Hello,

We sell robotics kits online to schools and hobbyists, and need a four-wheel robot car chassis. Buyers build it at home or in class and add their own controller, battery, sensors and wiring. We expect to sell 10,000 a year.

On a 6 V supply it must carry 1 kg of the buyer's equipment, centred on the car, at 0.5 m/s or more. It must also turn on the spot with that load on a hard classroom floor, now and then rather than all day. Use is indoors and dry. Nothing may hang lower than 15 mm above the floor, because there are always cables lying about.

Built up, it has to go into a storage tray 220 x 220 mm and 90 mm high, and weigh no more than 450 g empty. Buyers need at least 100 x 120 mm of mounting area, with places for M3 and M2.5 screws no more than 20 mm apart. They also need a sheltered place for a driver board of 40 x 40 mm, 15 mm high, with room to mount things above it.

Our returns come from three things: parts cracked in the post, left and right parts mixed up, and one broken piece that condemns the whole kit. The box gets dropped from about 1 m, and the finished car will fall off a table sooner or later. Please design with that in mind. Assembly should need only small hand tools.

The complete kit, packed, should cost us under 9 US dollars. Our maker is a toy factory that moulds plastic and rubber and has a small press shop. It will pay for six new tools at most, and has nobody to assemble cars, so whatever it makes goes into the box as loose parts.

Could you send us a proposal?

**Design reasoning**

## What a loaded turn asks of each wheel

The car may weigh 450 g; I aim for 390 g. With 1 kg on board each wheel carries 1.39 x 9.81 / 4 = 3.4 N. A rigid frame on an uneven floor can rock onto two diagonal wheels, so the structure is sized for 6.8 N a wheel.

Straight running is easy. The hard case is the turn on the spot. A steered front axle can't do it. Wheels with rollers can, but dozens of rollers don't fit a 9 dollar kit. That leaves four driven plain wheels, with the two sides run in opposite directions, so that the tyres scrub sideways.

With a wheelbase of 125 mm and a track of 161 mm, the share of the friction that the motors must supply is 62.5 / √(62.5² + 80.5²) = 0.61. At friction 0.8 that is 0.8 x 3.4 N x 0.61 x 33.5 mm = 0.056 N m a wheel, plus up to 0.008 N m for the shaft bearings: 0.064 N m.

## A bought gearmotor

A gearbox of our own needs two case halves and a set of gears, which alone would use up the six tools. The common yellow TT gearmotor is made in huge numbers and comes assembled. In the 1:48 version it turns at 190 rpm at 6 V and stalls at 0.078 N m and about 1 A. It gives 0.02 N m for long.

- Rolling with full load takes about 0.01 N m, half the continuous rating. Speed falls to 190 x (1 - 0.01/0.078) = 166 rpm.
- Turning with full load takes 0.064 N m. That is below stall but three times the rating, so it is short-time duty: one turn in about 7 s with the full 6 V at the motors, or 13 s once a 0.3 Ω driver takes its 0.5 V, then a minute's rest.
- A 1:120 version would turn more easily, but at 76 rpm the car does only 0.27 m/s.

The output shaft runs directly in the plastic case. The wheel overhangs, so the outer bearing takes 2.1 times the wheel load: 7.2 N on 5.4 x 1.6 mm, or 0.8 MPa. In a turn, 2.2 N of sideways scrub adds up to 2.2 x 33.5 / 16.75 = 4.4 N. I put the limit at about 5 N a wheel, to be tested for wear.

## Wheel size between speed and stall

At 166 rpm, 0.5 m/s needs a wheel of 58 mm. At about 84 mm the loaded turn stalls the motor. I take 67 mm, which gives 0.58 m/s.

The tyre is hollow natural rubber, 25.4 mm wide with a 2.6 mm wall. A solid one would add about 20 g a wheel and take the car to 470 g, over the limit. It stretches over a moulded ABS rim and sits between two 52 mm lips, so it needs no glue and can be replaced. The lips make the tyre's bed an undercut, which costs the rim mould two slides. With a single lip, the sideways scrub could walk the tyre off.

The rim pushes onto the flatted shaft. Four small ribs in its socket grip the flats by 0.05 mm each. The push, estimated at 55 N, is to be tested. The hub stands 4.6 mm out of the rim, so the tyre clears the gearbox screw heads by 2 mm.

## Motors nose out, tails in

The gearmotor's body lies square to its shaft, so it runs lengthwise. With the tails pointing outward the axles could stand 70 mm apart, and the turn would need a third less torque. But the motors would then stick out 21 mm beyond the tyres and meet every wall first. I turn the tails inward, where each reaches 54.5 mm behind its axle. A wheelbase of 125 mm leaves 16 mm between the motor shafts, with slots above for the leads.

All four corners take the same unit, turned over to suit. There is no left or right.

## One grid plate as the frame

The frame is a flat ABS plate, 112 x 140 x 4 mm, on a 14 mm grid. Laser-cut acrylic needs no mould, but it cracks when dropped, and this plate has 142 slots to cut one by one. A mould gives them for nothing. Each slot is 3.25 x 7.3 mm and passes M3 and M2.5 screws. Square pockets 1.1 mm deep on both faces save material and leave a 1.8 mm floor. The ribs between them are 5.8 mm wide, enough for a 5.5 mm screw head. Everything draws from a parting at mid-thickness, so two plain mould halves do.

Bending across the car is 6.8 N a side x 80.5 mm = 550 N mm. Counting only the full-height ribs, 28.7 mm x 4² / 6 = 77 mm³, the stress is about 7 MPa. Sideways scrub, 5.4 N x 51.5 mm, adds about half as much again. The 11 MPa in all is still low for ABS, which yields at about 40 MPa.

A deck of the same construction, 112 x 56 mm, stands on four bought brass posts, 20 mm high, flush with the rear edge. It shelters the driver board.

## Brackets that bend before they break

Ears moulded on the plate would save the brackets, but they make a deep mould, a bulky parcel and a scrapped frame when one snaps. I use separate L-brackets in 1.52 mm steel. At 40,000 a year a progressive die pays. The bracket is symmetrical, so one part serves all corners.

In the worst case it sees 6.8 N at 42.5 mm and 5.4 N of scrub at 49 mm, together 554 N mm. Even if all of that reached the foot's weakest row of holes, 13.6 x 1.52² / 6 = 5.2 mm³, the bending stress would be 106 MPa, against a yield of at least 140 MPa. The axle stands 20.5 mm to one side of the bracket's middle, and that twist, 6.8 N x 20.5 mm, adds about 13 MPa of shear.

Brackets sit on the grid at 84 mm centres. One cell closer at each end gives a wheelbase of 97 mm, and the motors collide.

## Screws, wiring and assembly

Through the gearbox go M3 x 25 screws: 18.8 + 1.5 + 2.4 mm makes 22.7, so the stock length stands 2.3 mm out of its nut. The feet take M3 x 10, and the posts M2.5 x 8 countersunk. Nuts and post screws get a threadlocker that is safe for ABS.

1. Screw each gearmotor to its bracket.
2. Pass the leads up through the slots, and screw the brackets under the plate.
3. Fit the posts, then the deck.
4. Pull the tyres on the rims, and push the wheels on last.

A gearmotor comes out later by freeing its leads, pulling its wheel and undoing two screws; bracket and deck stay. The gearmotors come with 200 mm leads soldered on. The buyer wires each side to one driver channel, limited to 2 A, the stall current of two motors at 6 V.

## Check against the brief

- **1 kg, centred:** met on an even floor, at 3.4 N a wheel; bearing wear to be tested. When the car rocks onto two wheels, they carry 6.8 N each, over my limit: the wear test must cover that load too, and if the shaft bearings fail it, the gearmotor needs bushed ones. With the whole kilogram on the rear deck, the rear wheels carry 5.1 N each, just over my limit, so heavy items belong in the middle.
- **0.5 m/s at 6 V:** met with 6 V at the motors, 0.58 m/s loaded, from the estimated rolling drag. A driver that loses more than 0.7 V brings it below 0.5 m/s. The instructions must name one with screw terminals and at most 0.3 Ω a channel, which loses 0.6 V at its 2 A limit.
- **Loaded turn on a hard floor:** to be tested. By calculation it works on an even floor up to friction 0.8, short-time only, at 0.064 N m against a stall of 0.078 N m, or 0.078 x 5.3 / 6 = 0.069 N m behind a driver that loses 0.7 V. Rocked onto two wheels, the loaded car needs 2 x 0.056 = 0.11 N m at each and stalls. But the plate gives way first: even solid, with 112 x 4³ / 3 = 2,390 mm⁴ and a shear modulus of 800 MPa, its 64 mm between the brackets twist by 550 x 64 / (800 x 2,390) = 0.018 rad, or 3 mm over the track, before two wheels lift. A hard classroom floor should be flatter than that. Yet 1 mm already adds a third to the load on two wheels, which then need 1.33 x 0.064 = 0.085 N m and stall, unless the lighter wheels push for them. The test must include a 1 mm step under one wheel, and be done with the load screwed on, as it can stiffen the plate. If the car stalls there, the gearmotors need a stronger motor, and the driver a higher current limit to suit. On carpet or rubber mats, near friction 1, the loaded car stalls and steers only in wide arcs.
- **15 mm floor clearance:** met, 21 mm under the bracket legs.
- **Tray 220 x 220 x 90 mm:** met, 192 x 186.4 x 77.8 mm over tyres and screw heads.
- **450 g:** met, 390 g estimated, plus about 4 g of leads.
- **Mounting area and pitch:** met, 112 x 140 mm at a pitch of 14 mm, in two levels: 112 x 84 mm of open plate and 112 x 56 mm of deck. Over the four brackets alone, free slots would be up to 28 mm apart. For the front, the box therefore holds two M3 x 16 and two M2.5 x 16 screws with nuts. Either kind can replace a bracket's middle foot screw and hold a board as well, 12 to 16 mm from the free slots around it; at the rear the deck's slots serve. Twelve screw heads stand 3 mm proud, so boards need spacers. Plate, bracket, nut and a 1.6 mm board take 4 + 1.5 + 2.4 + 1.6 = 9.5 mm of the long screws, which leaves 6.5 mm for a spacer.
- **Driver board:** met, 20 mm high over a 50 mm width between the screw heads, with the deck above.
- **Box drop and table fall:** to be tested, the box once its packing is designed.
- **No mix-ups, replaceable pieces:** met; no part has a hand, and everything unscrews or pulls off.
- **Hand tools:** met: a 2.5 mm key, 4.5, 5 and 5.5 mm spanners and a cross screwdriver, plus a small flat one for the driver's terminals. Bare motor tabs would also take a soldering iron, which can burn a child, so the gearmotors come with leads soldered on, at a price to be asked.
- **Six tools:** met, with five made parts.
- **Indoor, dry use:** met; motors and shaft ends are unsealed.
- **9 dollars:** not costed. The bought gearmotor, plain wheels, moulded slots and single bracket serve it.

The model that follows has the leads in the gearmotor's order text but doesn't draw them, as they are flexible; the long front screws and their nuts, which go loose in the box, aren't in its parts list yet. The open tests and the costing, with the price of the leads, hold up the release. The driver that the instructions name is still to be picked.

design.py (build123d, millimetres) builds the pieces and their assembly, and ends with product, the parts list, where each made piece names the folder of its shop programs. Its other words: bodies: what moves as one, the first standing still; joins: how the copies of a body hold; joints: a tree, each at 0 in the pose drawn; couples: gears, screws, belts and cables; rolls: how it runs on the floor; cables: drawn only; order: each copy with the way it comes from, and how far; show: about six seconds of the product at work; along: threaded on before the wire is fixed; carries: the load of its use; yearly: how many are made in a year; spec: the ratings, loads, sizes and flows of such a product; drives: what moves each axis; tools: tool points with their payload. Part 1 of 2:

FILE: design.py
"""Four-wheel skid-steer chassis: two grid plates, four bought TT gearmotors on brackets, four five-spoke wheels."""
from math import acos, asin, cos, degrees, pi, radians, sin, tan

from build123d import *
from build123d.topology import SkipClean


DRAFT = 1  # open walls of the mouldings
FINE_DRAFT = 0.6  # gearbox, ribs and bores

# Grid plates
GRID = 14
COLUMNS, PLATE_ROWS, DECK_ROWS = 8, 10, 4
PLATE_T, PLATE_CORNER, PLATE_EDGE = 4, 4, 0.4
POCKET, POCKET_CORNER, POCKET_DEPTH, POCKET_SLOPE, POCKET_BLEND = 8.2, 2, 1.1, 45, 0.5
SLOT_L, SLOT_W = 7.3, 3.25  # at the faces; 3.2 wide at the parting, it passes M3 and M2.5
DIMPLE_D, DIMPLE_DEPTH = 2.6, 0.3
DIMPLE_PITCH = 4 * GRID
DECK_Y = (PLATE_ROWS - DECK_ROWS) * GRID / 2

# Posts and their ISO 7046 screws
POST_H, POST_AF, POST_THREAD = 20, 4.5, 7
POST_PITCH_X, POST_PITCH_Y = 68, 2 * GRID
M25, M25_PITCH, SUNK_L, SUNK_HEAD, SUNK_RIM, SUNK_CROSS = 2.5, 0.45, 8, 4.7, 0.3, 2.9

# M3 screws with ISO 4762 heads, and ISO 4032 nuts
M3, M3_HEAD, M3_HEAD_H, M3_KEY, M3_KEY_DEPTH, NUT_AF, NUT_H = 3, 5.5, 3, 2.5, 1.65, 5.5, 2.4
FOOT_SCREW_L = 10
MOTOR_SCREW_L = 25  # the stock length that passes right through its nut; it stands 2.3 out instead of ending flush

# Bracket: origin on the outer corner of the bend, the foot points to -x and the leg to -z
SHEET, BEND_R = 1.52, 1.5
BRACKET_W, FOOT_L, LEG_L, BRACKET_CORNER, BRACKET_HOLE = 20, 20, 28.5, 3.5, 3.2  # the leg has the TT gearbox's two M3 holes
FOOT_MIDDLE, FOOT_PITCH_X, FOOT_PITCH_Y = 11, 10, 12
AXLE_DROP = 16  # from the plate's underside
BRACKET_X, BRACKET_Y = 44, 3 * GRID

# The gearmotor is bought whole, with its case, gears, shaft, motor and strap.
# Its case: z is the output axis and points to the wheel, the seam is z = 0, the motor lies at -x
CASE_W, NOSE, BACK, NOSE_R, BACK_R, CASE_EDGE = 22.5, 11.2, 26, 4.5, 0.6, 0.5
INNER_DEPTH, OUTER_DEPTH = 8.6, 10.2
WALL = 1.2
NECK_D, NECK_FLAT, NECK_END, NECK_PLAY = 22.3, INNER_DEPTH, 37.8, 0.06
LUG_L, LUG_W, LUG_T, LUG_HOLE = 5, 5, 2.8, 2.8
MOUNT_X, MOUNT_PITCH, MOUNT_HOLE = 20.5, 17.5, 3.1  # the TT pattern, which leaves 0.8 of wall outside each hole
STUD_D, STUD_H, STUD_SPOT_D, STUD_SPOT_DEPTH = 4, 1.8, 1.8, 0.4  # locating boss on the wheel's side
HOOK_X, HOOK_STEM, HOOK_W, HOOK_GAP, HOOK_T, HOOK_BARB, HOOK_BACK, HOOK_TIP = 32.8, 1.3, 4.5, 1.3, 1.1, 1.4, 1.2, 0.4
CORNER_BOSS_D, NOSE_BOSS_D, BEARING_BOSS_D, PIN_BOSS_D, CROWN_BOSS_D = 5.2, 3.8, 8, 4.4, 6.5
NOSE_PEG, BACK_PEG, PEG_D, PEG_H, PEG_PLAY = (8.4, 8.4), (-24.1, 9.3), 1.6, 2, 0.12
CASE_SCREW, CASE_SCREW_D, CASE_SCREW_L, CASE_SCREW_HEAD, CASE_SCREW_HEAD_H = (-23.2, 5.6), 1.7, 14, 3.2, 1.4
CASE_SCREW_PITCH, PILOT_D, PILOT_DEPTH, PASS_D, RECESS_D, RECESS_DEPTH = 0.6, 1.3, 7, 1.9, 3.4, 1.6
LEAD_IN, PIN_CHAMFER = 0.3, 0.2

# Gear train, 29/9 x 32/14 x 32/14 x 34/12 = 47.7 to 1: 9,100 rpm gives 190 rpm and 0.67 m/s
MODULE, PRESSURE_ANGLE, BACKLASH, ROOT_R = 0.5, 20, 0.08, 0.18
# Shift, addendum and dedendum in modules: the teeth are long, and stay in mesh when the bores' play is taken up.
WHEEL_FORM, PINION_FORM, MOTOR_FORM = (-0.3, 1.15, 1.25), (0.3, 1, 1.4), (0.35, 0.85, 1.25)
PINION_Z, PINION_L = 9, 5
CROWN_Z, CROWN_PINION_Z = 29, 14
SECOND_Z, SECOND_PINION_Z = 32, 14
THIRD_Z, THIRD_PINION_Z = 32, 12
OUTPUT_Z = 34
CENTRES = MODULE * (OUTPUT_Z + THIRD_PINION_Z) / 2
CROWN_D, CROWN_INNER, CROWN_OUTER, TIP_CLEARANCE = 16.7, 7.15, 8.25, 0.1
PIN_D, GEAR_BORE, PIN_SEAT = 2, 2.06, 2.03
FIXED_PIN_L, FIXED_PIN_PLAY = 18, 0.5  # it lies trapped between a blind hole in each half of the case
SHAFT_PIN_L, PIN_FLATS, PIN_FLAT_L = 22, 1.6, 8  # it joins the two ends of the output shaft, and reaches 2.4 into the wheel's hub
PIN_GRIP, PIN_PLAY = 0.03, 0.03  # tight in the stub; the output gear slides on by hand, and is turned until its teeth drop into mesh
PINION_GRIP = 0.05
HUB_D, COLLAR_D, COLLAR_T, END_PLAY = 4.4, 7.5, 1.2, 0.2
GATE_R, GATE_WELL_D, GATE_WELL_DEPTH = 5.2, 2, 0.4  # each idling gear has its gate sunk in a well, outside its thrust face

# Levels of the train, from the seam
INNER_BEARING, OUTER_BEARING = -6.4, 8.3
INNER_PIN_BOSS, OUTER_PIN_BOSS = -4.3, 8.8
FIXED_PIN_FOOT, SHAFT_PIN_FOOT = -7.6, -8.8
CROWN_FOOT, CROWN_PINION_TOP, CROWN_TOP = -4.28, 1.2, 3  # the pinion's thrust keeps the crown gear on its boss
SECOND_FOOT, SECOND_FACE, SECOND_TOP = -1.3, 2, 5.15
THIRD_FACE, OUTPUT_FACE = 1.7, 3.2

# Output shaft, to TT motor sizes: 5.4 with flats 3.6 apart, 36.8 over both ends
SHAFT_D, SHAFT_FLATS, SHAFT_OUT, FLAT_L, SHAFT_PLAY = 5.4, 3.6, 9, 8, 0.1
END_HOLE_D, END_HOLE_DEPTH = 1.6, 5

# Motor, frame size 130: its front is z = 0 and its shaft points to +z
CAN_D, CAN_FLATS, CAN_L, CAN_EDGE, MOTOR_PLAY = 20.1, 15.1, 20, 0.9, 0.1
CAP_L, CAP_EDGE, CAP_FLAT_EDGE, CAP_BOSS_D, CAP_BOSS_FLAT, CAP_BOSS_H = 5, 2.2, 0.8, 9.6, 3.6, 2
NOTCH_W, NOTCH_L, NOTCH_DEPTH, NOTCH_R, CAN_TAB_W, CAN_TAB_L = 3.6, 1.8, 1.3, 1.2, 2.6, 0.9
ROTOR_D, ROTOR_FRONT, ROTOR_BACK = 2, 9, 28.5
TAG_W, TAG_T, TAG_OUT, TAG_TILT, TAG_X, TAG_HOLE = 2.4, 0.2, 3, 70, 5.3, 1.2
HOLDER_W, HOLDER_L, HOLDER_H = 9.6, 4, 1.2
CAN_WALL, FRONT_BOSS_D, FRONT_BOSS_H, BUSH_D, BUSH_L = 0.5, 6.1, 1.6, 4.6, 1.6
FRONT_BOSS_PLAY, BUSH_PLAY, CAP_WALL, SLIT_L = 0.04, 0.03, 1.2, 2.5
MAGNET_BORE, MAGNET_W, MAGNET_L, SPRING_T, SPRING_W = 13.6, 11, 12, 0.4, 3
ARMATURE_Z, CORE_D, CORE_L, CORE_HUB, POLE_W, SHOE_T, POLE_GAP = -9, 13, 8, 4.4, 2, 1, 1.8
COIL_FROM, COIL_TO, COIL_T = 2.3, 4.8, 1.4
COMMUTATOR_D, SEGMENT_T, SEGMENT_GAP, COMMUTATOR_L, BRUSH_Z = 4.4, 0.3, 0.3, 6, -21.5

# Strap: stretched over the motor's cap, and hooked on both sides of the neck
STRAP_T, STRAP_W, STRAP_BEND, STRAP_RING = 1.1, 9.6, 2.6, 15.6
STRAP_LIFT, STRAP_ARCH, STRAP_BOW = 0.9, 1.8, 0.5  # its back arches from edge to edge of the cap, and its legs bow over the brush holder
STRAP_STRETCH = 0.5  # it is moulded short by this at the hooks
EYE_W, EYE_END, EYE_BAR, WINDOW_W, WINDOW_END, STRAP_CORNER = 12, 39.6, 2, 6, 37.4, 0.5

# Wheel: z is its axis and points outward, z = 0 is the middle of the tyre
TYRE_D, TYRE_W, TYRE_CROWN, SHOULDER_R, SIDEWALL_R, SIDEWALL_RISE = 67, 25.4, 2.6, 1.8, 1.5, 1.3
TYRE_WALL, BEAD_W, BEAD_GRIP = 2.6, 2.2, 0.55  # the beads are stretched 2% on the barrel
INNER_GROOVE, OUTER_GROOVE, GROOVE_W, MIDDLE_GROOVE_W, GROOVE_DEPTH, GROOVE_FLARE = 3.7, 8.4, 0.8, 1.2, 0.8, 0.2
SIPES, SIPE_W, SIPE_DEPTH, SIPE_SWEEP = 44, 0.7, 0.6, 5
RIM_W, LIP_D, LIP_T, LIP_EDGE, OUTER_MOUTH, INNER_MOUTH = 25, 52, 1.3, 0.5, 45, 46.2
BARREL_D = 48.6
RING_D, RING_DEPTH, RING_SLOPE, RING_T = 41, 2.5, 1.5, 1.5
SPOKES, SPOKE_DEPTH, SPOKE_TIP, SPOKE_TAPER, SPOKE_EDGE, CROTCH_R = 5, 1, 5.2, 11.5, 0.35, 3.5
SPOKE_ROLL_L, SPOKE_ROLL = 3, 0.7  # each spoke rolls off toward the lip
SPOKE_SKIN, SPOKE_RIB = 1.8, 1.3
SPOT_R, SPOT_D, SPOT_DEPTH = 15, 2.4, 0.6
DISH_D, DISH_FLOOR_D, DISH_DEPTH, BOSS_D, BOSS_H = 18, 15, 6.5, 9.3, 1.5
BOSS_DRAFT, BOSS_EDGE, DISH_WALL, DISH_BLEND = 5, 0.3, 1.4, 1
STUDS, STUD_R, STUD_ANGLE, WHEEL_STUD_D, WHEEL_STUD_H, WHEEL_STUD_EDGE = 4, 6.2, 57, 1.4, 1, 0.5
WHEEL_HUB_D, WHEEL_HUB_OUT, HUB_GAP = 9.8, 4.6, 0.6
SOCKET_PLAY, SOCKET_STOP, SOCKET_MOUTH, SOCKET_MOUTH_L, SOCKET_MOUTH_TAPER = 0.05, 0.6, 5.8, 0.7, 10
SOCKET_FLATS, RIB_D, RIB_PITCH, RIB_GRIP = 3.7, 0.6, 2.4, 0.1  # the wheel goes on and off with about 55 N

# Where things stand
AXLE_Z = TYRE_D / 2
AXLE_Y = BRACKET_Y + MOUNT_X
PLATE_Z = AXLE_Z + AXLE_DROP
DECK_Z = PLATE_Z + PLATE_T + POST_H
WHEEL_Z = OUTER_DEPTH + HUB_GAP + WHEEL_HUB_OUT + RIM_W / 2
CORNERS = {"front right": (-1, -1), "front left": (1, -1), "rear right": (-1, 1), "rear left": (1, 1)}
WHEEL_ANGLES = (34, 67, 20, 73)

UP = (Align.CENTER, Align.CENTER, Align.MIN)
DOWN = (Align.CENTER, Align.CENTER, Align.MAX)
OVER = Rot(X=180)


def level(z):
    return Plane.XY.offset(z)


def both_sides(x, y):
    return (x, y), (x, -y)


def rod(d, z0, z1, draft=0):
    """A round from z0, where it has the diameter d, to z1; it narrows on the way by its draft."""
    with BuildPart() as round_:
        with BuildSketch(Plane.XZ):
            with BuildLine():
                Polyline((0, z0), (d / 2, z0), (d / 2 - abs(z1 - z0) * tan(radians(draft)), z1), (0, z1), close=True)
            make_face()
        revolve(axis=Axis.Z)
    return round_.part


def bore(d, mouth, floor):
    """A hole with a lead-in at its mouth, to be subtracted."""
    step = LEAD_IN if floor > mouth else -LEAD_IN
    with BuildPart() as hole:
        with BuildSketch(Plane.XZ):
            with BuildLine():
                Polyline((0, mouth), (d / 2 + LEAD_IN * 0.6, mouth), (d / 2, mouth + step), (d / 2, floor), (0, floor), close=True)
            make_face()
        revolve(axis=Axis.Z)
    return hole.part


def spot(d, depth, face):
    """A ball that sinks a round dimple into a face at that level, to be subtracted."""
    radius = (d ** 2 / 4 + depth ** 2) / (2 * depth)
    with BuildPart() as ball:
        with Locations((0, 0, face - depth + radius)):
            Sphere(radius)
    return ball.part


def flatted(d, flats):
    """A circle with two flats that face y."""
    with BuildSketch() as section:
        Circle(d / 2)
        Rectangle(d + 1, flats, mode=Mode.INTERSECT)
    return section.sketch


# ---------------------------------------------------------------- Frame

def grid_plate(rows, post_y, head_side, dimples):
    """z = 0 is the middle of the thickness; the posts' screws and the dimples are on head_side."""
    with BuildPart() as pocket:
        with BuildSketch(level(PLATE_T / 2)):
            RectangleRounded(POCKET, POCKET, POCKET_CORNER)
        extrude(amount=-POCKET_DEPTH, taper=POCKET_SLOPE)
        fillet(pocket.edges().group_by(Axis.Z)[0], POCKET_BLEND)
    with BuildPart() as slot:
        with BuildSketch(level(PLATE_T / 2)):
            SlotOverall(SLOT_L, SLOT_W)
        extrude(amount=-PLATE_T / 2, taper=FINE_DRAFT)
        mirror(about=Plane.XY)
    pockets = [place * side for place in GridLocations(GRID, GRID, COLUMNS, rows) for side in (pocket.part, OVER * pocket.part)]
    cross_slots = [place * slot.part for place in GridLocations(GRID, GRID, COLUMNS, rows - 1)]
    long_slots = [place * Rot(Z=90) * slot.part for place in GridLocations(GRID, GRID, COLUMNS - 1, rows)]
    with BuildPart() as plate, SkipClean():
        with BuildSketch():
            RectangleRounded(COLUMNS * GRID, rows * GRID, PLATE_CORNER)
        extrude(amount=PLATE_T / 2, both=True, taper=DRAFT)
        fillet(plate.edges().group_by(Axis.Z)[0] + plate.edges().group_by(Axis.Z)[-1], PLATE_EDGE)
        add(plate_recesses(post_y, head_side, dimples), mode=Mode.SUBTRACT)
        add(pockets + cross_slots + long_slots, mode=Mode.SUBTRACT)
    return plate.part


def plate_recesses(post_y, head_side, dimples):
    """The dimples on the ribs' crossings, and the seats under the four countersunk heads."""
    face, turn = head_side * PLATE_T / 2, (0 if head_side > 0 else 180, 0, 0)
    with BuildPart() as recesses:
        with Locations((0, post_y, face)), GridLocations(POST_PITCH_X, POST_PITCH_Y, 2, 2):
            Cone(M25 / 2, SUNK_HEAD / 2, (SUNK_HEAD - M25) / 2, rotation=turn, align=DOWN)
        with Locations((0, 0, face)), GridLocations(DIMPLE_PITCH, DIMPLE_PITCH, 2, dimples):
            Cone(DIMPLE_D / 2 - DIMPLE_DEPTH, DIMPLE_D / 2, DIMPLE_DEPTH, rotation=turn, align=DOWN)
    return recesses.part


def make_lower_plate():
    return grid_plate(PLATE_ROWS, DECK_Y, -1, 2)


def make_deck():
    return grid_plate(DECK_ROWS, 0, 1, 1)


FOOT_SCREWS = [(-FOOT_MIDDLE, 0), *both_sides(-FOOT_MIDDLE - FOOT_PITCH_X / 2, FOOT_PITCH_Y / 2)]
FOOT_HOLES = [*FOOT_SCREWS, *both_sides(-FOOT_MIDDLE + FOOT_PITCH_X / 2, FOOT_PITCH_Y / 2)]
LEG_HOLES = [AXLE_DROP - MOUNT_PITCH / 2, AXLE_DROP + MOUNT_PITCH / 2]


def make_bracket():
    with BuildPart() as bracket:
        with BuildSketch(Plane.XZ) as section:
            Polygon((0, 0), (-FOOT_L, 0), (-FOOT_L, -SHEET), (-SHEET, -SHEET), (-SHEET, -LEG_L), (0, -LEG_L), align=None)
            fillet(section.vertices().sort_by_distance((-SHEET, -SHEET))[0], BEND_R)
            fillet(section.vertices().sort_by_distance((0, 0))[0], BEND_R + SHEET)
        extrude(amount=BRACKET_W / 2, both=True)
        fillet(bracket.edges().filter_by(Axis.Z).group_by(Axis.X)[0] + bracket.edges().filter_by(Axis.X).group_by(Axis.Z)[0], BRACKET_CORNER)
        with Locations(*FOOT_HOLES):
            Hole(BRACKET_HOLE / 2, SHEET)
        with Locations(Plane.YZ), Locations(*[(0, -drop) for drop in LEG_HOLES]):
            Hole(BRACKET_HOLE / 2, SHEET)
    return bracket.part


# ---------------------------------------------------------------- Bought gearmotor, its case: each half rises from its seam toward +z

def case_outline(inset):
    with BuildSketch() as outline:
        with Locations(((NOSE - BACK) / 2, 0)):
            Rectangle(NOSE + BACK - 2 * inset, CASE_W - 2 * inset)
        fillet(outline.vertices().group_by(Axis.X)[-1], NOSE_R - inset)
        fillet(outline.vertices().group_by(Axis.X)[0], BACK_R + CASE_EDGE)
    return outline.sketch


def neck_block(d, flat, x0, x1):
    """Half of the flatted neck, or of its bore, with draft on both ends."""
    with BuildPart() as neck:
        with BuildSketch():
            with Locations(((x0 + x1) / 2, 0)):
                Rectangle(x1 - x0, 2 * d)
        extrude(amount=flat, taper=FINE_DRAFT)
        with Locations((x0, 0, 0)):
            Cylinder(d / 2, 4 * (x1 - x0), rotation=(0, 90, 0), mode=Mode.INTERSECT)
    return neck.part


def case_skin(depth):
    """The solid outside of one half: box, neck, nose lug and strap hook."""
    hook_top = NECK_FLAT + HOOK_GAP + HOOK_T
    with BuildPart() as skin:
        extrude(case_outline(0), amount=depth, taper=FINE_DRAFT)
        fillet(skin.edges().group_by(Axis.Z)[-1], CASE_EDGE)
        add(neck_block(NECK_D, NECK_FLAT, -NECK_END, -BACK + WALL))
        with Locations((NOSE + LUG_L / 2 - WALL / 2, 0)):
            Box(LUG_L + WALL, LUG_W, LUG_T / 2, align=UP)
        with BuildSketch(Plane.XZ) as hook:
            with BuildLine():
                Polyline((-HOOK_X, NECK_FLAT), (-HOOK_X, NECK_FLAT + HOOK_GAP), (-HOOK_X + HOOK_BARB, NECK_FLAT + HOOK_GAP),
                         (-HOOK_X + HOOK_BARB, hook_top), (-HOOK_X - HOOK_STEM, hook_top), (-HOOK_X - HOOK_STEM, NECK_FLAT), close=True)
            make_face()
            back, tip = hook.vertices().group_by(Axis.Y)[-1].sort_by(Axis.X)
            fillet(back, HOOK_BACK)
            fillet(tip, HOOK_TIP)
        extrude(amount=HOOK_W / 2, both=True)
    return skin.part


def hook_window():
    """The opening through which the core forms the underside of the hook"""
    with BuildPart() as window:
        with Locations((-HOOK_X + HOOK_BARB / 2, 0, NECK_FLAT + HOOK_GAP)):
            Box(HOOK_BARB, HOOK_W, HOOK_GAP + 2 * WALL, align=DOWN)
    return window.part


def case_room(depth, bearing, pin_boss, pin_boss_d):
    """The room for the gears and the motor, between the bosses."""
    roof = depth - WALL
    lean = tan(radians(FINE_DRAFT))
    motor_flat = (CAN_FLATS + NECK_PLAY) / 2
    with BuildPart() as room:
        extrude(case_outline(WALL), amount=roof, taper=FINE_DRAFT)
        with Locations(*both_sides(*NOSE_PEG)):
            add(rod(NOSE_BOSS_D, roof, 0, FINE_DRAFT), mode=Mode.SUBTRACT)
        with Locations(*both_sides(-MOUNT_X, MOUNT_PITCH / 2), *both_sides(*CASE_SCREW), *both_sides(*BACK_PEG)):
            add(rod(CORNER_BOSS_D, roof, 0, FINE_DRAFT), mode=Mode.SUBTRACT)
        add(rod(BEARING_BOSS_D, roof, bearing, DRAFT), mode=Mode.SUBTRACT)
        with Locations((-CENTRES, 0)):
            add(rod(pin_boss_d, roof, pin_boss, DRAFT), mode=Mode.SUBTRACT)
        add(neck_block(FRONT_BOSS_D + FRONT_BOSS_PLAY, FRONT_BOSS_D, -BACK - WALL, -MOUNT_X))
        add(neck_block(CAN_D + NECK_PLAY, motor_flat, -NECK_END - WALL, -BACK + motor_flat * lean))
    return room.part


def case_half(depth, bearing, pin_boss, pin_boss_d):
    with BuildPart() as half:
        add(case_skin(depth))
        add(case_room(depth, bearing, pin_boss, pin_boss_d), mode=Mode.SUBTRACT)
        add(hook_window(), mode=Mode.SUBTRACT)
        add(bore(SHAFT_D + SHAFT_PLAY, bearing, depth), mode=Mode.SUBTRACT)
        with Locations(*both_sides(-MOUNT_X, MOUNT_PITCH / 2)):
            add(rod(MOUNT_HOLE, depth, 0, -FINE_DRAFT), mode=Mode.SUBTRACT)
        with Locations((NOSE + LUG_L / 2, 0)):
            Hole(LUG_HOLE / 2)
    return half.part


def make_inner_case():
    with BuildPart() as case:
        add(case_half(INNER_DEPTH, -INNER_BEARING, -INNER_PIN_BOSS, CROWN_BOSS_D))
        with Locations((-CENTRES, 0)):
            add(bore(PIN_SEAT, -INNER_PIN_BOSS, -FIXED_PIN_FOOT), mode=Mode.SUBTRACT)
        with Locations(*both_sides(*CASE_SCREW)):
            add(bore(PILOT_D, 0, PILOT_DEPTH), mode=Mode.SUBTRACT)
        with Locations(*both_sides(*NOSE_PEG), *both_sides(*BACK_PEG)):
            add(rod(PEG_D, 0, -PEG_H))
        chamfer(case.edges().group_by(Axis.Z)[0], LEAD_IN)
    return case.part


def locating_stud():
    with BuildPart() as stud:
        with Locations((-CENTRES, 0)):
            add(rod(STUD_D, OUTER_DEPTH, OUTER_DEPTH + STUD_H, DRAFT))
        fillet(stud.edges().group_by(Axis.Z)[-1], CASE_EDGE)
        with Locations((-CENTRES, 0)):
            add(spot(STUD_SPOT_D, STUD_SPOT_DEPTH, OUTER_DEPTH + STUD_H), mode=Mode.SUBTRACT)
    return stud.part


def screw_recesses():
    with BuildPart() as recesses:
        with Locations(*both_sides(*CASE_SCREW)):
            add(rod(RECESS_D, OUTER_DEPTH, OUTER_DEPTH - RECESS_DEPTH, DRAFT))
    return recesses.part


def make_outer_case():
    with BuildPart() as case:
        add(case_half(OUTER_DEPTH, OUTER_BEARING, OUTER_PIN_BOSS, PIN_BOSS_D))
        add(locating_stud())
        with Locations((-CENTRES, 0)):
            add(bore(PIN_SEAT, OUTER_PIN_BOSS, FIXED_PIN_FOOT + FIXED_PIN_L + FIXED_PIN_PLAY), mode=Mode.SUBTRACT)
        with Locations(*both_sides(*CASE_SCREW)):
            add(rod(PASS_D, OUTER_DEPTH - RECESS_DEPTH, 0, -FINE_DRAFT), mode=Mode.SUBTRACT)
        add(screw_recesses(), mode=Mode.SUBTRACT)
        with Locations(*both_sides(*NOSE_PEG), *both_sides(*BACK_PEG)):
            add(bore(PEG_D + PEG_PLAY, 0, PEG_H + LEAD_IN), mode=Mode.SUBTRACT)
    return case.part


# ---------------------------------------------------------------- Bought gearmotor, its gears, each at its level in the case

def base_radius(teeth):
    return MODULE * teeth / 2 * cos(radians(PRESSURE_ANGLE))


def half_tooth(teeth, form, r):
    """Half the angle that an involute tooth fills at radius r, in radians."""
    shift, normal, here = form[0], radians(PRESSURE_ANGLE), acos(min(base_radius(teeth) / r, 1))
    thickness = MODULE * (pi / 2 + 2 * shift * tan(normal)) - BACKLASH / 2
    return thickness / (MODULE * teeth) + tan(normal) - normal - tan(here) + here


def root_and_tip(teeth, form):
    shift, addendum, dedendum = form
    return MODULE * (teeth / 2 + shift - dedendum), MODULE * (teeth / 2 + shift + addendum)


def spur(teeth, form):
    """Outline of a spur gear with a tooth on +x."""
    root, tip = root_and_tip(teeth, form)
    base = base_radius(teeth)
    radii = [root, base, (base + tip) / 2, tip]

    def flank(k, side):
        angles = [2 * pi * k / teeth + side * half_tooth(teeth, form, r) for r in radii]
        return [(r * cos(a), r * sin(a)) for r, a in zip(radii, angles)]

    rising, falling, following = flank(0, -1), flank(0, 1), flank(1, -1)
    with BuildLine() as tooth:
        ThreePointArc(*rising[1:])
        Line(rising[-1], falling[-1])
        ThreePointArc(*falling[1:])
        FilletPolyline(falling[1], falling[0], following[0], following[1], radius=ROOT_R)
    with BuildSketch() as outline:
        make_face([place * edge for place in PolarLocations(0, teeth) for edge in tooth.edges()])
    return outline.sketch


def spur_gear(teeth, form, z0, z1):
    with BuildPart() as gear:
        with BuildSketch(level(z0)):
            add(spur(teeth, form))
        extrude(amount=z1 - z0)
    return gear.part


def gate_well(foot):
    with BuildPart() as well:
        with Locations((GATE_R, 0)):
            add(rod(GATE_WELL_D, foot, foot + GATE_WELL_DEPTH, DRAFT))
    return well.part


def make_pinion():
    """Stands in the motor's frame, at the end of its shaft."""
    with BuildPart() as pinion:
        add(spur_gear(PINION_Z, MOTOR_FORM, ROTOR_FRONT - PINION_L, ROTOR_FRONT))
        add(bore(ROTOR_D - PINION_GRIP, ROTOR_FRONT - PINION_L, ROTOR_FRONT), mode=Mode.SUBTRACT)
    return pinion.part


def make_crown_gear():
    root, tip = root_and_tip(PINION_Z, MOTOR_FORM)
    floor, crest = -tip - TIP_CLEARANCE, -root - TIP_CLEARANCE
    with BuildPart() as tooth:  # a face gear's pressure angle grows outward
        for r in (CROWN_INNER, CROWN_OUTER):
            rolling = r * PINION_Z / CROWN_Z
            slope = tan(acos(base_radius(PINION_Z) / rolling))
            half = rolling * (pi / PINION_Z - half_tooth(PINION_Z, MOTOR_FORM, rolling)) - BACKLASH / 2
            low, high = half - (floor + rolling) * slope, half - (crest + rolling) * slope
            with BuildSketch(Plane.YZ.offset(r)):
                Polygon((-low, floor), (low, floor), (high, crest), (-high, crest), align=None)
        loft()
    with BuildPart() as gear:
        add(rod(CROWN_D, CROWN_FOOT, floor))
        with PolarLocations(0, CROWN_Z):
            add(tooth.part)
        add(spur_gear(CROWN_PINION_Z, PINION_FORM, floor, CROWN_PINION_TOP))
        add(rod(HUB_D, CROWN_PINION_TOP, CROWN_TOP))
        add(bore(GEAR_BORE, CROWN_FOOT, CROWN_TOP), mode=Mode.SUBTRACT)
        add(gate_well(CROWN_FOOT), mode=Mode.SUBTRACT)
    return gear.part


def compound_gear(teeth, pinion_teeth, foot, face, top):
    with BuildPart() as gear:
        add(spur_gear(teeth, WHEEL_FORM, foot, foot + face))
        add(spur_gear(pinion_teeth, PINION_FORM, foot + face, top))
        add(bore(GEAR_BORE, foot, top), mode=Mode.SUBTRACT)
        add(gate_well(foot), mode=Mode.SUBTRACT)
    return gear.part


def make_second_gear():
    return compound_gear(SECOND_Z, SECOND_PINION_Z, SECOND_FOOT, SECOND_FACE, SECOND_TOP)


def make_third_gear():
    return compound_gear(THIRD_Z, THIRD_PINION_Z, CROWN_TOP + END_PLAY, THIRD_FACE, OUTER_PIN_BOSS - END_PLAY)


def shaft_end(root, tip):
    """One end of the output shaft: round in its bearing, flatted for a hub, with a hole for a wheel screw."""
    way = 1 if tip > root else -1
    with BuildPart() as shaft:
        with BuildSketch(level(tip)):
            add(flatted(SHAFT_D, SHAFT_FLATS))
        extrude(amount=-way * FLAT_L)
        chamfer(shaft.edges().group_by(Axis.Z)[-1 if way > 0 else 0], LEAD_IN)
        add(rod(SHAFT_D, root, tip - way * FLAT_L))
        add(rod(END_HOLE_D, tip, tip - way * END_HOLE_DEPTH), mode=Mode.SUBTRACT)
    return shaft.part


def pin_socket(play, mouth, floor):
    """The blind hole for one flatted end of the shaft pin, to be subtracted; its flats lie as the shaft's do."""
    with BuildPart() as socket:
        with BuildSketch(level(mouth)):
            add(flatted(PIN_D + play, PIN_FLATS + play))
        extrude(amount=floor - mouth)
        add(rod(PIN_D + 2 * PIN_CHAMFER, mouth, mouth + (2 * LEAD_IN if floor > mouth else -2 * LEAD_IN), 40))
    return socket.part


def make_output_gear():
    foot, shoulder = SECOND_TOP + END_PLAY, OUTER_BEARING - END_PLAY
    with BuildPart() as gear:
        add(spur_gear(OUTPUT_Z, WHEEL_FORM, foot, foot + OUTPUT_FACE))
        add(rod(BEARING_BOSS_D + 4 * END_PLAY, shoulder, foot + OUTPUT_FACE), mode=Mode.SUBTRACT)  # the rim stands round the case's bearing
        add(shaft_end(shoulder, OUTER_DEPTH + SHAFT_OUT))
        add(pin_socket(PIN_PLAY, foot, SHAFT_PIN_FOOT + SHAFT_PIN_L), mode=Mode.SUBTRACT)
    return gear.part


def make_shaft_stub():
    collar, top = INNER_BEARING + END_PLAY, SECOND_FOOT - END_PLAY
    with BuildPart() as stub:
        add(shaft_end(collar, -INNER_DEPTH - SHAFT_OUT))
        add(rod(COLLAR_D, collar, collar + COLLAR_T))
        add(rod(SHAFT_D, collar + COLLAR_T, top, DRAFT))
        add(pin_socket(-PIN_GRIP, top, SHAFT_PIN_FOOT), mode=Mode.SUBTRACT)
    return stub.part


# ---------------------------------------------------------------- Bought gearmotor, its strap, in the case's frame

STRAP_BACK = -BACK - CAN_L - CAP_L - STRAP_LIFT
WINDOW_START = HOOK_X + STRAP_STRETCH
STRAP_TIP = -WINDOW_START + EYE_BAR


def cap_boss_outline(play=0):
    with BuildSketch() as outline:
        Circle(CAP_BOSS_D / 2 + play)
        with Locations((0, -CAP_BOSS_FLAT - play)):
            Rectangle(2 * CAP_BOSS_D, CAP_BOSS_D, align=(Align.CENTER, Align.MAX), mode=Mode.SUBTRACT)
    return outline.sketch


def strap_inside():
    """The U that the strap's inside follows; it bears on the two straight edges of the motor's cap."""
    corner = (STRAP_BACK + STRAP_ARCH, NECK_FLAT + STRAP_BOW)
    with BuildSketch() as section:
        with BuildLine():
            ThreePointArc(corner, (STRAP_BACK, 0), (corner[0], -corner[1]))
            Polyline(corner, (-NECK_END, NECK_FLAT), *both_sides(-BACK, NECK_FLAT), (-NECK_END, -NECK_FLAT), (corner[0], -corner[1]))
        make_face()
        fillet(section.vertices().group_by(Axis.X)[0], STRAP_BEND)
    return section.sketch


def make_strap():
    with BuildPart() as outline:
        with BuildSketch() as legs:
            with Locations((STRAP_TIP, 0)):
                Rectangle(EYE_END + STRAP_TIP, EYE_W, align=(Align.MAX, Align.CENTER))
                Rectangle(STRAP_TIP - STRAP_BACK + 3 * STRAP_T, STRAP_W, align=(Align.MAX, Align.CENTER))
            fillet(legs.vertices(), STRAP_CORNER)
            with Locations((-(WINDOW_START + WINDOW_END) / 2, 0)):
                RectangleRounded(WINDOW_END - WINDOW_START, WINDOW_W, STRAP_CORNER, mode=Mode.SUBTRACT)
        extrude(amount=CASE_W, both=True)
        with BuildSketch(Plane.YZ.offset(STRAP_BACK)):
            Circle(STRAP_RING / 2)
        extrude(amount=2 * STRAP_T, both=True)
        with BuildSketch(Plane.YZ.offset(STRAP_BACK)):
            add(cap_boss_outline(MOTOR_PLAY))
        extrude(amount=2 * STRAP_T, both=True, mode=Mode.SUBTRACT)
    with BuildPart() as strap:
        with BuildSketch(Plane.XZ):
            add(strap_inside())
            offset(amount=STRAP_T, kind=Kind.INTERSECTION)
            add(strap_inside(), mode=Mode.SUBTRACT)
        extrude(amount=STRAP_RING, both=True)
        add(outline.part, mode=Mode.INTERSECT)
    return strap.part


# ---------------------------------------------------------------- Wheel

def rim_star(inset, reach):
    """The outline of the five spokes, one of them on +x."""
    lean, half_pitch = tan(radians(SPOKE_TAPER)), pi / SPOKES
    on_axis = SPOKE_TIP / 2 + lean * OUTER_MOUTH / 2 - inset
    crotch = on_axis / (sin(half_pitch) + lean * cos(half_pitch))
    corners = []
    for k in range(SPOKES):
        spoke = [(reach, lean * reach - on_axis), (reach, on_axis - lean * reach), (crotch * cos(half_pitch), crotch * sin(half_pitch))]
        corners += [Vector(p).rotate(Axis.Z, k * 360 / SPOKES) for p in spoke]
    with BuildSketch() as star:
        Polygon(*corners, align=None)
        fillet(star.vertices().sort_by_distance((0, 0))[:SPOKES], CROTCH_R + inset)
    return star.sketch


RIM_FACE = RIM_W / 2
RING_BACK = RIM_FACE - RING_DEPTH - RING_SLOPE - RING_T
HUB_END = -RIM_FACE - WHEEL_HUB_OUT


def rim_knob(d, height, edge):
    """The cap in the wheel's dish, or one of the studs round it."""
    floor = RIM_FACE - DISH_DEPTH
    with BuildPart() as knob:
        add(rod(d, floor, floor + height, BOSS_DRAFT))
        fillet(knob.edges().group_by(Axis.Z)[-1], edge)
    return knob.part


def rim_dish():
    """The hollow in the middle of the wheel's face, round its cap and studs."""
    top, floor = RIM_FACE - SPOKE_DEPTH, RIM_FACE - DISH_DEPTH
    with BuildPart() as dish:
        with Locations((0, 0, floor)):
            Cone(DISH_FLOOR_D / 2, DISH_D / 2, top - floor, align=UP)
        fillet(dish.edges().group_by(Axis.Z)[0], LIP_EDGE)
        add(rim_knob(BOSS_D, BOSS_H, BOSS_EDGE), mode=Mode.SUBTRACT)
        with PolarLocations(STUD_R, STUDS, STUD_ANGLE):
            add(rim_knob(WHEEL_STUD_D, WHEEL_STUD_H, WHEEL_STUD_EDGE), mode=Mode.SUBTRACT)
    return dish.part


def socket_outline():
    """The socket for the TT shaft: its rounds slide on and centre the wheel, its flats drive, and two ribs on each flat grip."""
    with BuildSketch() as socket:
        add(flatted(SHAFT_D + SOCKET_PLAY, SOCKET_FLATS))
        with GridLocations(RIB_PITCH, SHAFT_FLATS - RIB_GRIP + RIB_D, 2, 2):
            Circle(RIB_D / 2, mode=Mode.SUBTRACT)
    return socket.sketch


def make_rim():
    top, floor, seat = RIM_FACE - SPOKE_DEPTH, RIM_FACE - DISH_DEPTH, RIM_FACE - LIP_T
    socket_floor, lean = HUB_END + SHAFT_OUT - HUB_GAP, (top - RING_BACK) * tan(radians(DRAFT))
    with BuildPart() as spokes:
        for z, inset in ((RING_BACK, 0), (top - SPOKE_EDGE, lean), (top, lean + SPOKE_EDGE)):
            with BuildSketch(level(z)):
                add(rim_star(inset, (OUTER_MOUTH + BARREL_D) / 4))
        loft(ruled=True)
        with BuildSketch(Plane.XZ):
            with BuildLine():
                start, end = (OUTER_MOUTH / 2 - SPOKE_ROLL_L, top), (OUTER_MOUTH / 2, top - SPOKE_ROLL)
                RadiusArc(start, end, 4 * SPOKE_ROLL_L)
                Polyline(end, (LIP_D / 2, end[1]), (LIP_D / 2, RIM_FACE), (start[0], RIM_FACE), start)
            make_face()
        revolve(axis=Axis.Z, mode=Mode.SUBTRACT)
        with PolarLocations(SPOT_R, SPOKES):
            add(spot(SPOT_D, SPOT_DEPTH, top), mode=Mode.SUBTRACT)
    with BuildPart() as rim:
        with BuildSketch(Plane.XZ) as barrel:
            with BuildLine():
                Polyline((INNER_MOUTH / 2, -RIM_FACE), (LIP_D / 2, -RIM_FACE), (LIP_D / 2, -seat), (BARREL_D / 2, -seat),
                         (BARREL_D / 2, seat), (LIP_D / 2, seat), (LIP_D / 2, RIM_FACE), (OUTER_MOUTH / 2, RIM_FACE),
                         (OUTER_MOUTH / 2 - lean, RIM_FACE - RING_DEPTH), (RING_D / 2, RING_BACK + RING_T), (RING_D / 2 - lean, RING_BACK),
                         (INNER_MOUTH / 2 - (RIM_FACE + RING_BACK) * tan(radians(DRAFT)), RING_BACK), close=True)
            make_face()
            fillet(barrel.vertices().group_by(Axis.Y)[0] + barrel.vertices().group_by(Axis.Y)[-1], LIP_EDGE)
        revolve(axis=Axis.Z)
        add(spokes.part)
        for z, inset in ((RING_BACK, SPOKE_RIB), (top - SPOKE_SKIN, SPOKE_RIB + lean)):  # spokes cored from behind
            with BuildSketch(level(z)):
                add(rim_star(inset, OUTER_MOUTH / 2 + 1 - inset))
        loft(ruled=True, mode=Mode.SUBTRACT)
        with Locations((0, 0, floor - SPOKE_SKIN)):
            Cone(DISH_FLOOR_D / 2 + DISH_WALL / 1.5, DISH_D / 2 + DISH_WALL, top - floor + SPOKE_SKIN / 4, align=UP)
        add(rod(WHEEL_HUB_D, floor - SPOKE_SKIN, HUB_END, FINE_DRAFT))
        add(rim_dish(), mode=Mode.SUBTRACT)
        fillet(rim.edges().filter_by(GeomType.CIRCLE).filter_by(lambda edge: abs(edge.radius - DISH_D / 2) < 0.01), DISH_BLEND)
        with BuildSketch(level(HUB_END)):
            add(socket_outline())
        extrude(amount=socket_floor - HUB_END, mode=Mode.SUBTRACT)
        add(rod(SOCKET_MOUTH, HUB_END, HUB_END + SOCKET_MOUTH_L, SOCKET_MOUTH_TAPER), mode=Mode.SUBTRACT)
        with BuildSketch(level(socket_floor)):
            add(flatted(SHAFT_D - 2 * SOCKET_STOP, SHAFT_FLATS - 2 * RIB_GRIP))
        extrude(amount=floor + BOSS_H - SPOKE_SKIN - socket_floor, taper=FINE_DRAFT, mode=Mode.SUBTRACT)
    return rim.part


def make_tyre():
    radius, half, seat = TYRE_D / 2, TYRE_W / 2, RIM_FACE - LIP_T
    bead, lip, shoulder = BARREL_D / 2 - BEAD_GRIP, LIP_D / 2, TYRE_D / 2 - TYRE_CROWN
    crown_r = (half ** 2 + TYRE_CROWN ** 2) / (2 * TYRE_CROWN)
    crown_centre = (radius - crown_r, 0)
    run_out = half + SIPE_DEPTH
    with BuildPart() as sipe:  # one S-shaped groove across the tread
        with BuildSketch(Plane.YZ.offset(lip)):
            with BuildLine():
                for side in (-1, 1):
                    y = side * SIPE_W / 2
                    for way in (-1, 1):
                        TangentArc((y - way * SIPE_SWEEP / 2, way * run_out), (y, 0), tangent=(0, -way))
                    Line((-side * SIPE_SWEEP / 2 - SIPE_W / 2, side * run_out), (-side * SIPE_SWEEP / 2 + SIPE_W / 2, side * run_out))
            make_face()
        extrude(amount=radius - lip + 1, dir=(1, 0, 0))
        with BuildSketch(Plane.XZ):
            with Locations(crown_centre):
                Circle(crown_r - SIPE_DEPTH)
        extrude(amount=SIPE_SWEEP, both=True, mode=Mode.SUBTRACT)
    with BuildPart() as tyre, SkipClean():
        with BuildSketch(Plane.XZ) as section:
            with BuildLine():
                for side in (-1, 1):
                    Polyline((shoulder, side * half), (lip + SIDEWALL_RISE, side * half), (lip, side * seat), (bead, side * seat))
                Line((bead, -seat), (bead, seat))
                ThreePointArc((shoulder, -half), (radius, 0), (shoulder, half))
            make_face()
            fillet(section.vertices().group_by(Axis.X)[-1], SHOULDER_R)
            fillet(section.vertices().group_by(Axis.X)[2], SIDEWALL_R)
            with BuildSketch(mode=Mode.SUBTRACT) as hollow:
                with Locations(crown_centre):
                    Circle(crown_r - TYRE_WALL)
                Rectangle(radius, 2 * (seat - BEAD_W), align=(Align.MIN, Align.CENTER), mode=Mode.INTERSECT)
                fillet(hollow.vertices().group_by(Axis.X)[1], SHOULDER_R)
            for z in (-OUTER_GROOVE, -INNER_GROOVE, 0, INNER_GROOVE, OUTER_GROOVE):
                mouth = (GROOVE_W if z else MIDDLE_GROOVE_W) / 2
                with Locations(Pos(*crown_centre) * Rot(Z=degrees(asin(z / crown_r))) * Pos(crown_r, 0)):
                    Polygon(*both_sides(-GROOVE_DEPTH, mouth - GROOVE_FLARE), *both_sides(GROOVE_DEPTH, -mouth - GROOVE_FLARE), align=None, mode=Mode.SUBTRACT)
        revolve(axis=Axis.Z)
        with PolarLocations(0, SIPES, 180 / SIPES):
            add(sipe.part, mode=Mode.SUBTRACT)
    return tyre.part


# ---------------------------------------------------------------- Bought gearmotor, its motor

CAN_BORE, CAN_INSIDE = CAN_D - 2 * CAN_WALL, CAN_FLATS - 2 * CAN_WALL
CAP_END = -CAN_L - CAP_L
FRONT_BUSH_Z, REAR_BUSH_Z = FRONT_BOSS_H - CAN_WALL - BUSH_L, CAP_END - CAP_BOSS_H + CAN_WALL


def motor_block(inset, z0, z1):
    with BuildPart() as block:
        with BuildSketch(level(z0)):
            add(flatted(CAN_D - 2 * inset, CAN_FLATS - 2 * inset))
        extrude(amount=z1 - z0)
    return block.part


def cap_notches():
    with BuildPart() as notches:
        with BuildSketch(level(-CAN_L + NOTCH_L)):
            with GridLocations(CAN_D, 0, 2, 1):
                RectangleRounded(2 * NOTCH_DEPTH, NOTCH_W, NOTCH_R)
        extrude(amount=-NOTCH_L - CAP_L)
    return notches.part


def make_motor_can():
    with BuildPart() as can:
        add(motor_block(0, -CAN_L, 0))
        fillet(can.edges().group_by(Axis.Z)[-1], CAN_EDGE)
        add(rod(FRONT_BOSS_D, 0, FRONT_BOSS_H))
        add(motor_block(CAN_WALL, -CAN_L, -CAN_WALL), mode=Mode.SUBTRACT)
        add(rod(BUSH_D, -CAN_WALL, FRONT_BUSH_Z + BUSH_L), mode=Mode.SUBTRACT)
        Hole(ROTOR_D / 2 + CAN_WALL)
        add(cap_notches(), mode=Mode.SUBTRACT)
        with Locations((0, 0, -CAN_L + NOTCH_L)), GridLocations(CAN_D - CAN_TAB_L - 2 * MOTOR_PLAY, 0, 2, 1):
            Box(CAN_TAB_L, CAN_TAB_W, CAN_WALL, align=DOWN)  # tabs bent over the cap
    return can.part


def make_motor_brush():
    """A leaf that bears on the commutator, and runs out through the cap's flat as a solder tag."""
    x, flat, tilt = (COMMUTATOR_D + TAG_T) / 2, -CAN_FLATS / 2 - TAG_T / 2, radians(TAG_TILT)
    tip = (TAG_X + TAG_OUT * cos(tilt), flat - TAG_OUT * sin(tilt))
    with BuildPart() as brush:
        with BuildSketch(level(BRUSH_Z)):
            with BuildLine():
                FilletPolyline((x, COMMUTATOR_D / 2), (x, flat), (TAG_X, flat), tip, radius=TAG_T)
                offset(amount=TAG_T / 2, side=Side.BOTH)
            make_face()
        extrude(amount=TAG_W / 2, both=True)
        with BuildSketch(Plane((*tip, BRUSH_Z), x_dir=(cos(tilt), -sin(tilt), 0), z_dir=(sin(tilt), cos(tilt), 0))):  # the eye, with its round end
            Rectangle(TAG_W, 2 * TAG_W)
            with Locations((-TAG_W / 2, 0)):
                Circle(TAG_W / 2 + TAG_T / 4, mode=Mode.SUBTRACT)
                Circle(TAG_HOLE / 2)
        extrude(amount=TAG_T, both=True, mode=Mode.SUBTRACT)
    return brush.part


def make_brush_holder():
    """The plate on the cap's flat, between the two solder tags."""
    with BuildPart() as holder:
        with Locations((0, -CAN_FLATS / 2, BRUSH_Z)):
            Box(HOLDER_W, HOLDER_H, HOLDER_L, align=(Align.CENTER, Align.MAX, Align.CENTER))
            Box(HOLDER_W, 2 * TAG_T, TAG_W, mode=Mode.SUBTRACT)
        fillet(holder.edges().filter_by(Axis.X).group_by(Axis.Y)[0], LEAD_IN)
    return holder.part

def make_motor_cap():
    with BuildPart() as cap:
        add(rod(CAN_D, CAP_END, -CAN_L))
        fillet(cap.edges().group_by(Axis.Z)[0], CAP_EDGE)
        with BuildSketch(Plane.YZ):
            with Locations((0, CAP_END + CAP_L)):
                RectangleRounded(CAN_FLATS, 2 * CAP_L, CAP_FLAT_EDGE)
        extrude(amount=CAN_D, both=True, mode=Mode.INTERSECT)
        add(motor_block(CAN_WALL, -CAN_L, -CAN_L + NOTCH_L + CAN_WALL))
        with BuildSketch(level(CAP_END)):
            add(cap_boss_outline())
        extrude(amount=-CAP_BOSS_H)
        add(motor_block(CAN_WALL + CAP_WALL, CAP_END + CAP_WALL, 0), mode=Mode.SUBTRACT)
        add(rod(BUSH_D, REAR_BUSH_Z, CAP_END + CAP_WALL), mode=Mode.SUBTRACT)
        Hole(ROTOR_D / 2 + 2 * MOTOR_PLAY, ROTOR_BACK)
        add(cap_notches(), mode=Mode.SUBTRACT)
        with Locations((0, -CAN_FLATS / 2, BRUSH_Z)), GridLocations(COMMUTATOR_D + TAG_T, 0, 2, 1):
            Box(TAG_T, 2 * SLIT_L, TAG_W, mode=Mode.SUBTRACT)  # slits that hold the brushes
    return cap.part


def make_motor_bush():
    with BuildPart() as bush:
        Cylinder(BUSH_D / 2, BUSH_L, align=UP)
        Hole((ROTOR_D + BUSH_PLAY) / 2)
    return bush.part


def make_motor_magnet():
    with BuildPart() as magnet:
        with BuildSketch(level(ARMATURE_Z)):
            Circle(CAN_BORE / 2)
            Circle(MAGNET_BORE / 2, mode=Mode.SUBTRACT)
            Rectangle(CAN_D, MAGNET_W, align=(Align.MIN, Align.CENTER), mode=Mode.INTERSECT)
        extrude(amount=MAGNET_L / 2, both=True)
    return magnet.part


def make_magnet_spring():
    """Lies along the can's flat and wedges the two magnets apart."""
    with BuildPart() as spring:
        with BuildSketch(level(ARMATURE_Z)):
            add(flatted(CAN_BORE, CAN_INSIDE))
            add(flatted(CAN_BORE - 2 * SPRING_T, CAN_INSIDE - 2 * SPRING_T), mode=Mode.SUBTRACT)
            with Locations((0, MAGNET_W / 2)):
                Rectangle(CAN_D, CAN_D, align=(Align.CENTER, Align.MIN), mode=Mode.INTERSECT)
        extrude(amount=SPRING_W / 2, both=True)
    return spring.part


def make_rotor_shaft():
    with BuildPart() as shaft:
        add(rod(ROTOR_D, -ROTOR_BACK, ROTOR_FRONT))
        chamfer(shaft.edges().filter_by(GeomType.CIRCLE), PIN_CHAMFER)
    return shaft.part


def make_rotor_core():
    with BuildPart() as core:
        with BuildSketch(level(ARMATURE_Z)):
            Circle(CORE_D / 2)
            Circle(CORE_D / 2 - SHOE_T, mode=Mode.SUBTRACT)
            with PolarLocations(CORE_D / 2, 3, 60):
                Rectangle(4 * SHOE_T, POLE_GAP, mode=Mode.SUBTRACT)
            with PolarLocations(0, 3):
                Rectangle((CORE_D - SHOE_T) / 2, POLE_W, align=(Align.MIN, Align.CENTER))
            Circle(CORE_HUB / 2)
            Circle(ROTOR_D / 2, mode=Mode.SUBTRACT)
        extrude(amount=CORE_L / 2, both=True)
    return core.part


def make_rotor_coil():
    with BuildPart() as coil:
        with BuildSketch(Plane.YZ.offset(COIL_FROM)):
            with Locations((0, ARMATURE_Z)):
                RectangleRounded(POLE_W + 2 * COIL_T, CORE_L + 2 * COIL_T, COIL_T)
                Rectangle(POLE_W, CORE_L, mode=Mode.SUBTRACT)
        extrude(amount=COIL_TO - COIL_FROM)
    return coil.part


def make_commutator():
    """Three copper segments on an insulating sleeve from the core to the rear bush, drawn as one solid"""
    with BuildPart() as commutator:
        add(rod(COMMUTATOR_D - 2 * SEGMENT_T, REAR_BUSH_Z + BUSH_L + MOTOR_PLAY, ARMATURE_Z - CORE_L / 2))
        with BuildSketch(level(BRUSH_Z - COMMUTATOR_L / 3)):
            Circle(COMMUTATOR_D / 2)
            with PolarLocations(COMMUTATOR_D / 2, 3):
                Rectangle(COMMUTATOR_D / 2, SEGMENT_GAP, mode=Mode.SUBTRACT)
        extrude(amount=COMMUTATOR_L)
        Hole(ROTOR_D / 2, ROTOR_BACK)
    return commutator.part


def make_thrust_sleeve():
    with BuildPart() as sleeve:
        add(rod(COMMUTATOR_D - 2 * SEGMENT_T, ARMATURE_Z + CORE_L / 2, FRONT_BUSH_Z - MOTOR_PLAY))
        Hole(ROTOR_D / 2, ROTOR_BACK)
    return sleeve.part


# ---------------------------------------------------------------- Fasteners and pins

def cap_screw(length):
    with BuildPart() as screw:
        Cylinder(M3_HEAD / 2, M3_HEAD_H, align=UP)
        Cylinder(M3 / 2, length, align=DOWN)
        chamfer(screw.edges().group_by(Axis.Z)[0] + screw.edges().group_by(Axis.Z)[-1], LEAD_IN)
        with BuildSketch(level(M3_HEAD_H)):
            RegularPolygon(M3_KEY / 2, 6, major_radius=False)
        extrude(amount=-M3_KEY_DEPTH, mode=Mode.SUBTRACT)
    return screw.part


def make_foot_screw():
    return cap_screw(FOOT_SCREW_L)


def make_motor_screw():
    return cap_screw(MOTOR_SCREW_L)


def hexagon(across_flats, height):
    """A length of hexagon bar with turned ends."""
    with BuildPart() as bar:
        Cylinder(0.58 * across_flats, height, align=UP)
        chamfer(bar.edges().filter_by(GeomType.CIRCLE), 0.07 * across_flats)
        with BuildSketch():
            RegularPolygon(across_flats / 2, 6, major_radius=False)
        extrude(amount=height, mode=Mode.INTERSECT)
    return bar.part


def make_nut():
    with BuildPart() as nut:
        add(hexagon(NUT_AF, NUT_H))
        Hole(M3 / 2)
    return nut.part


def make_post():
    with BuildPart() as post:
        add(hexagon(POST_AF, POST_H))
        with Locations((0, 0, 0), (0, 0, POST_H - POST_THREAD)):
            Cylinder(M25 / 2, POST_THREAD, align=UP, mode=Mode.SUBTRACT)
    return post.part


def cross_recess(span, top):
    with BuildPart() as recess:
        with BuildSketch(level(top)):
            Rectangle(span, span / 5)
            Rectangle(span / 5, span)
        extrude(amount=-span / 2)
        with Locations((0, 0, top)):
            Cone(span / 6, span / 2, span / 2, align=DOWN, mode=Mode.INTERSECT)
    return recess.part


def make_sunk_screw():
    with BuildPart() as screw:
        Cylinder(M25 / 2, SUNK_L - SUNK_RIM, align=DOWN)
        chamfer(screw.edges().group_by(Axis.Z)[0], LEAD_IN)
        Cone(M25 / 2, SUNK_HEAD / 2, (SUNK_HEAD - M25) / 2, align=DOWN)
        Cylinder(SUNK_HEAD / 2, SUNK_RIM, align=UP)
        add(cross_recess(SUNK_CROSS, SUNK_RIM), mode=Mode.SUBTRACT)
    return screw.part


def make_case_screw():
    point = 0.8 * CASE_SCREW_D
    with BuildPart() as screw:
        Cylinder(CASE_SCREW_HEAD / 2, CASE_SCREW_HEAD_H, align=UP)
        fillet(screw.edges().group_by(Axis.Z)[-1], 2 * LEAD_IN)
        Cylinder(CASE_SCREW_D / 2, CASE_SCREW_L - point, align=DOWN)
        with Locations((0, 0, -CASE_SCREW_L)):
            Cone(0.15, CASE_SCREW_D / 2, point, align=UP)
        add(cross_recess(CASE_SCREW_HEAD / 2, CASE_SCREW_HEAD_H), mode=Mode.SUBTRACT)
    return screw.part


def dowel(length):
    with BuildPart() as pin:
        Cylinder(PIN_D / 2, length, align=UP)
        chamfer(pin.edges().filter_by(GeomType.CIRCLE), PIN_CHAMFER)
    return pin.part


def make_fixed_pin():
    return dowel(FIXED_PIN_L)


def make_shaft_pin():
    """Round in the middle, where the second gear runs; the flats on its ends key the stub to the output gear."""
    with BuildPart() as pin:
        add(dowel(SHAFT_PIN_L))
        with Locations((0, 0, 0), (0, 0, SHAFT_PIN_L - PIN_FLAT_L)), GridLocations(0, PIN_FLATS + PIN_D, 1, 2):
            Box(PIN_D, PIN_D, PIN_FLAT_L, align=UP, mode=Mode.SUBTRACT)
    return pin.part


# ---------------------------------------------------------------- Assembly

def meshed(angle, teeth, mate_teeth, toward):
    """The angle of the gear that meshes with one at that angle, and lies in that direction from it."""
    return toward + 180 + (180 - teeth * (angle - toward)) / mate_teeth


class Drive:
    """The places of one corner's parts. All four corners take the same gearmotor, turned over."""

    def __init__(self, name, number, angle):
        self.name, self.number = name, number
        self.side, self.end = side, end = CORNERS[name]
        self.case = Plane((side * (BRACKET_X + INNER_DEPTH), end * AXLE_Y, AXLE_Z), x_dir=(0, end, 0), z_dir=(side, 0, 0)).location
        self.bracket = Pos(side * BRACKET_X, end * BRACKET_Y, PLATE_Z) * Rot(Z=0 if side > 0 else 180)
        self.pin = self.case * Pos(-CENTRES, 0)
        self.motor = self.case * Plane.YZ.offset(-BACK).location
        third = meshed(angle, OUTPUT_Z, THIRD_PINION_Z, 180)
        second = meshed(third, THIRD_Z, SECOND_PINION_Z, 0)
        crown = meshed(second, SECOND_Z, CROWN_PINION_Z, 180)
        self.shaft = self.case * Rot(Z=angle)
        self.wheel = self.shaft * Pos(Z=WHEEL_Z)
        self.third, self.second, self.crown = self.pin * Rot(Z=third), self.case * Rot(Z=second), self.pin * Rot(Z=crown)
        self.rotor = self.motor * Rot(Z=meshed(crown, CROWN_Z, PINION_Z, 180) - 90)

    def one(self, *pieces):
        return [f"{piece}-{self.number}" for piece in pieces]

    def each(self, piece, count):
        return [f"{piece}-{count * (self.number - 1) + k + 1}" for k in range(count)]


DRIVES = [Drive(name, k + 1, angle) for k, (name, angle) in enumerate(zip(CORNERS, WHEEL_ANGLES))]
POSTS = [(x * POST_PITCH_X / 2, DECK_Y + y * POST_PITCH_Y / 2) for x, y in CORNERS.values()]
MOUNTS = both_sides(-MOUNT_X, MOUNT_PITCH / 2)

if __name__ == "__main__":
    bracket, foot_screw, motor_screw, nut = make_bracket(), make_foot_screw(), make_motor_screw(), make_nut()
    post, sunk_screw, rim, tyre = make_post(), make_sunk_screw(), make_rim(), make_tyre()
    inner_case, outer_case, case_screw, strap = make_inner_case(), make_outer_case(), make_case_screw(), make_strap()
    pinion, crown_gear, second_gear, third_gear = make_pinion(), make_crown_gear(), make_second_gear(), make_third_gear()
    output_gear, shaft_stub, fixed_pin, shaft_pin = make_output_gear(), make_shaft_stub(), make_fixed_pin(), make_shaft_pin()
    can, cap, bush, magnet, spring = make_motor_can(), make_motor_cap(), make_motor_bush(), make_motor_magnet(), make_magnet_spring()
    brush, rotor_shaft, core, coil = make_motor_brush(), make_rotor_shaft(), make_rotor_core(), make_rotor_coil()
    commutator, sleeve, holder = make_commutator(), make_thrust_sleeve(), make_brush_holder()
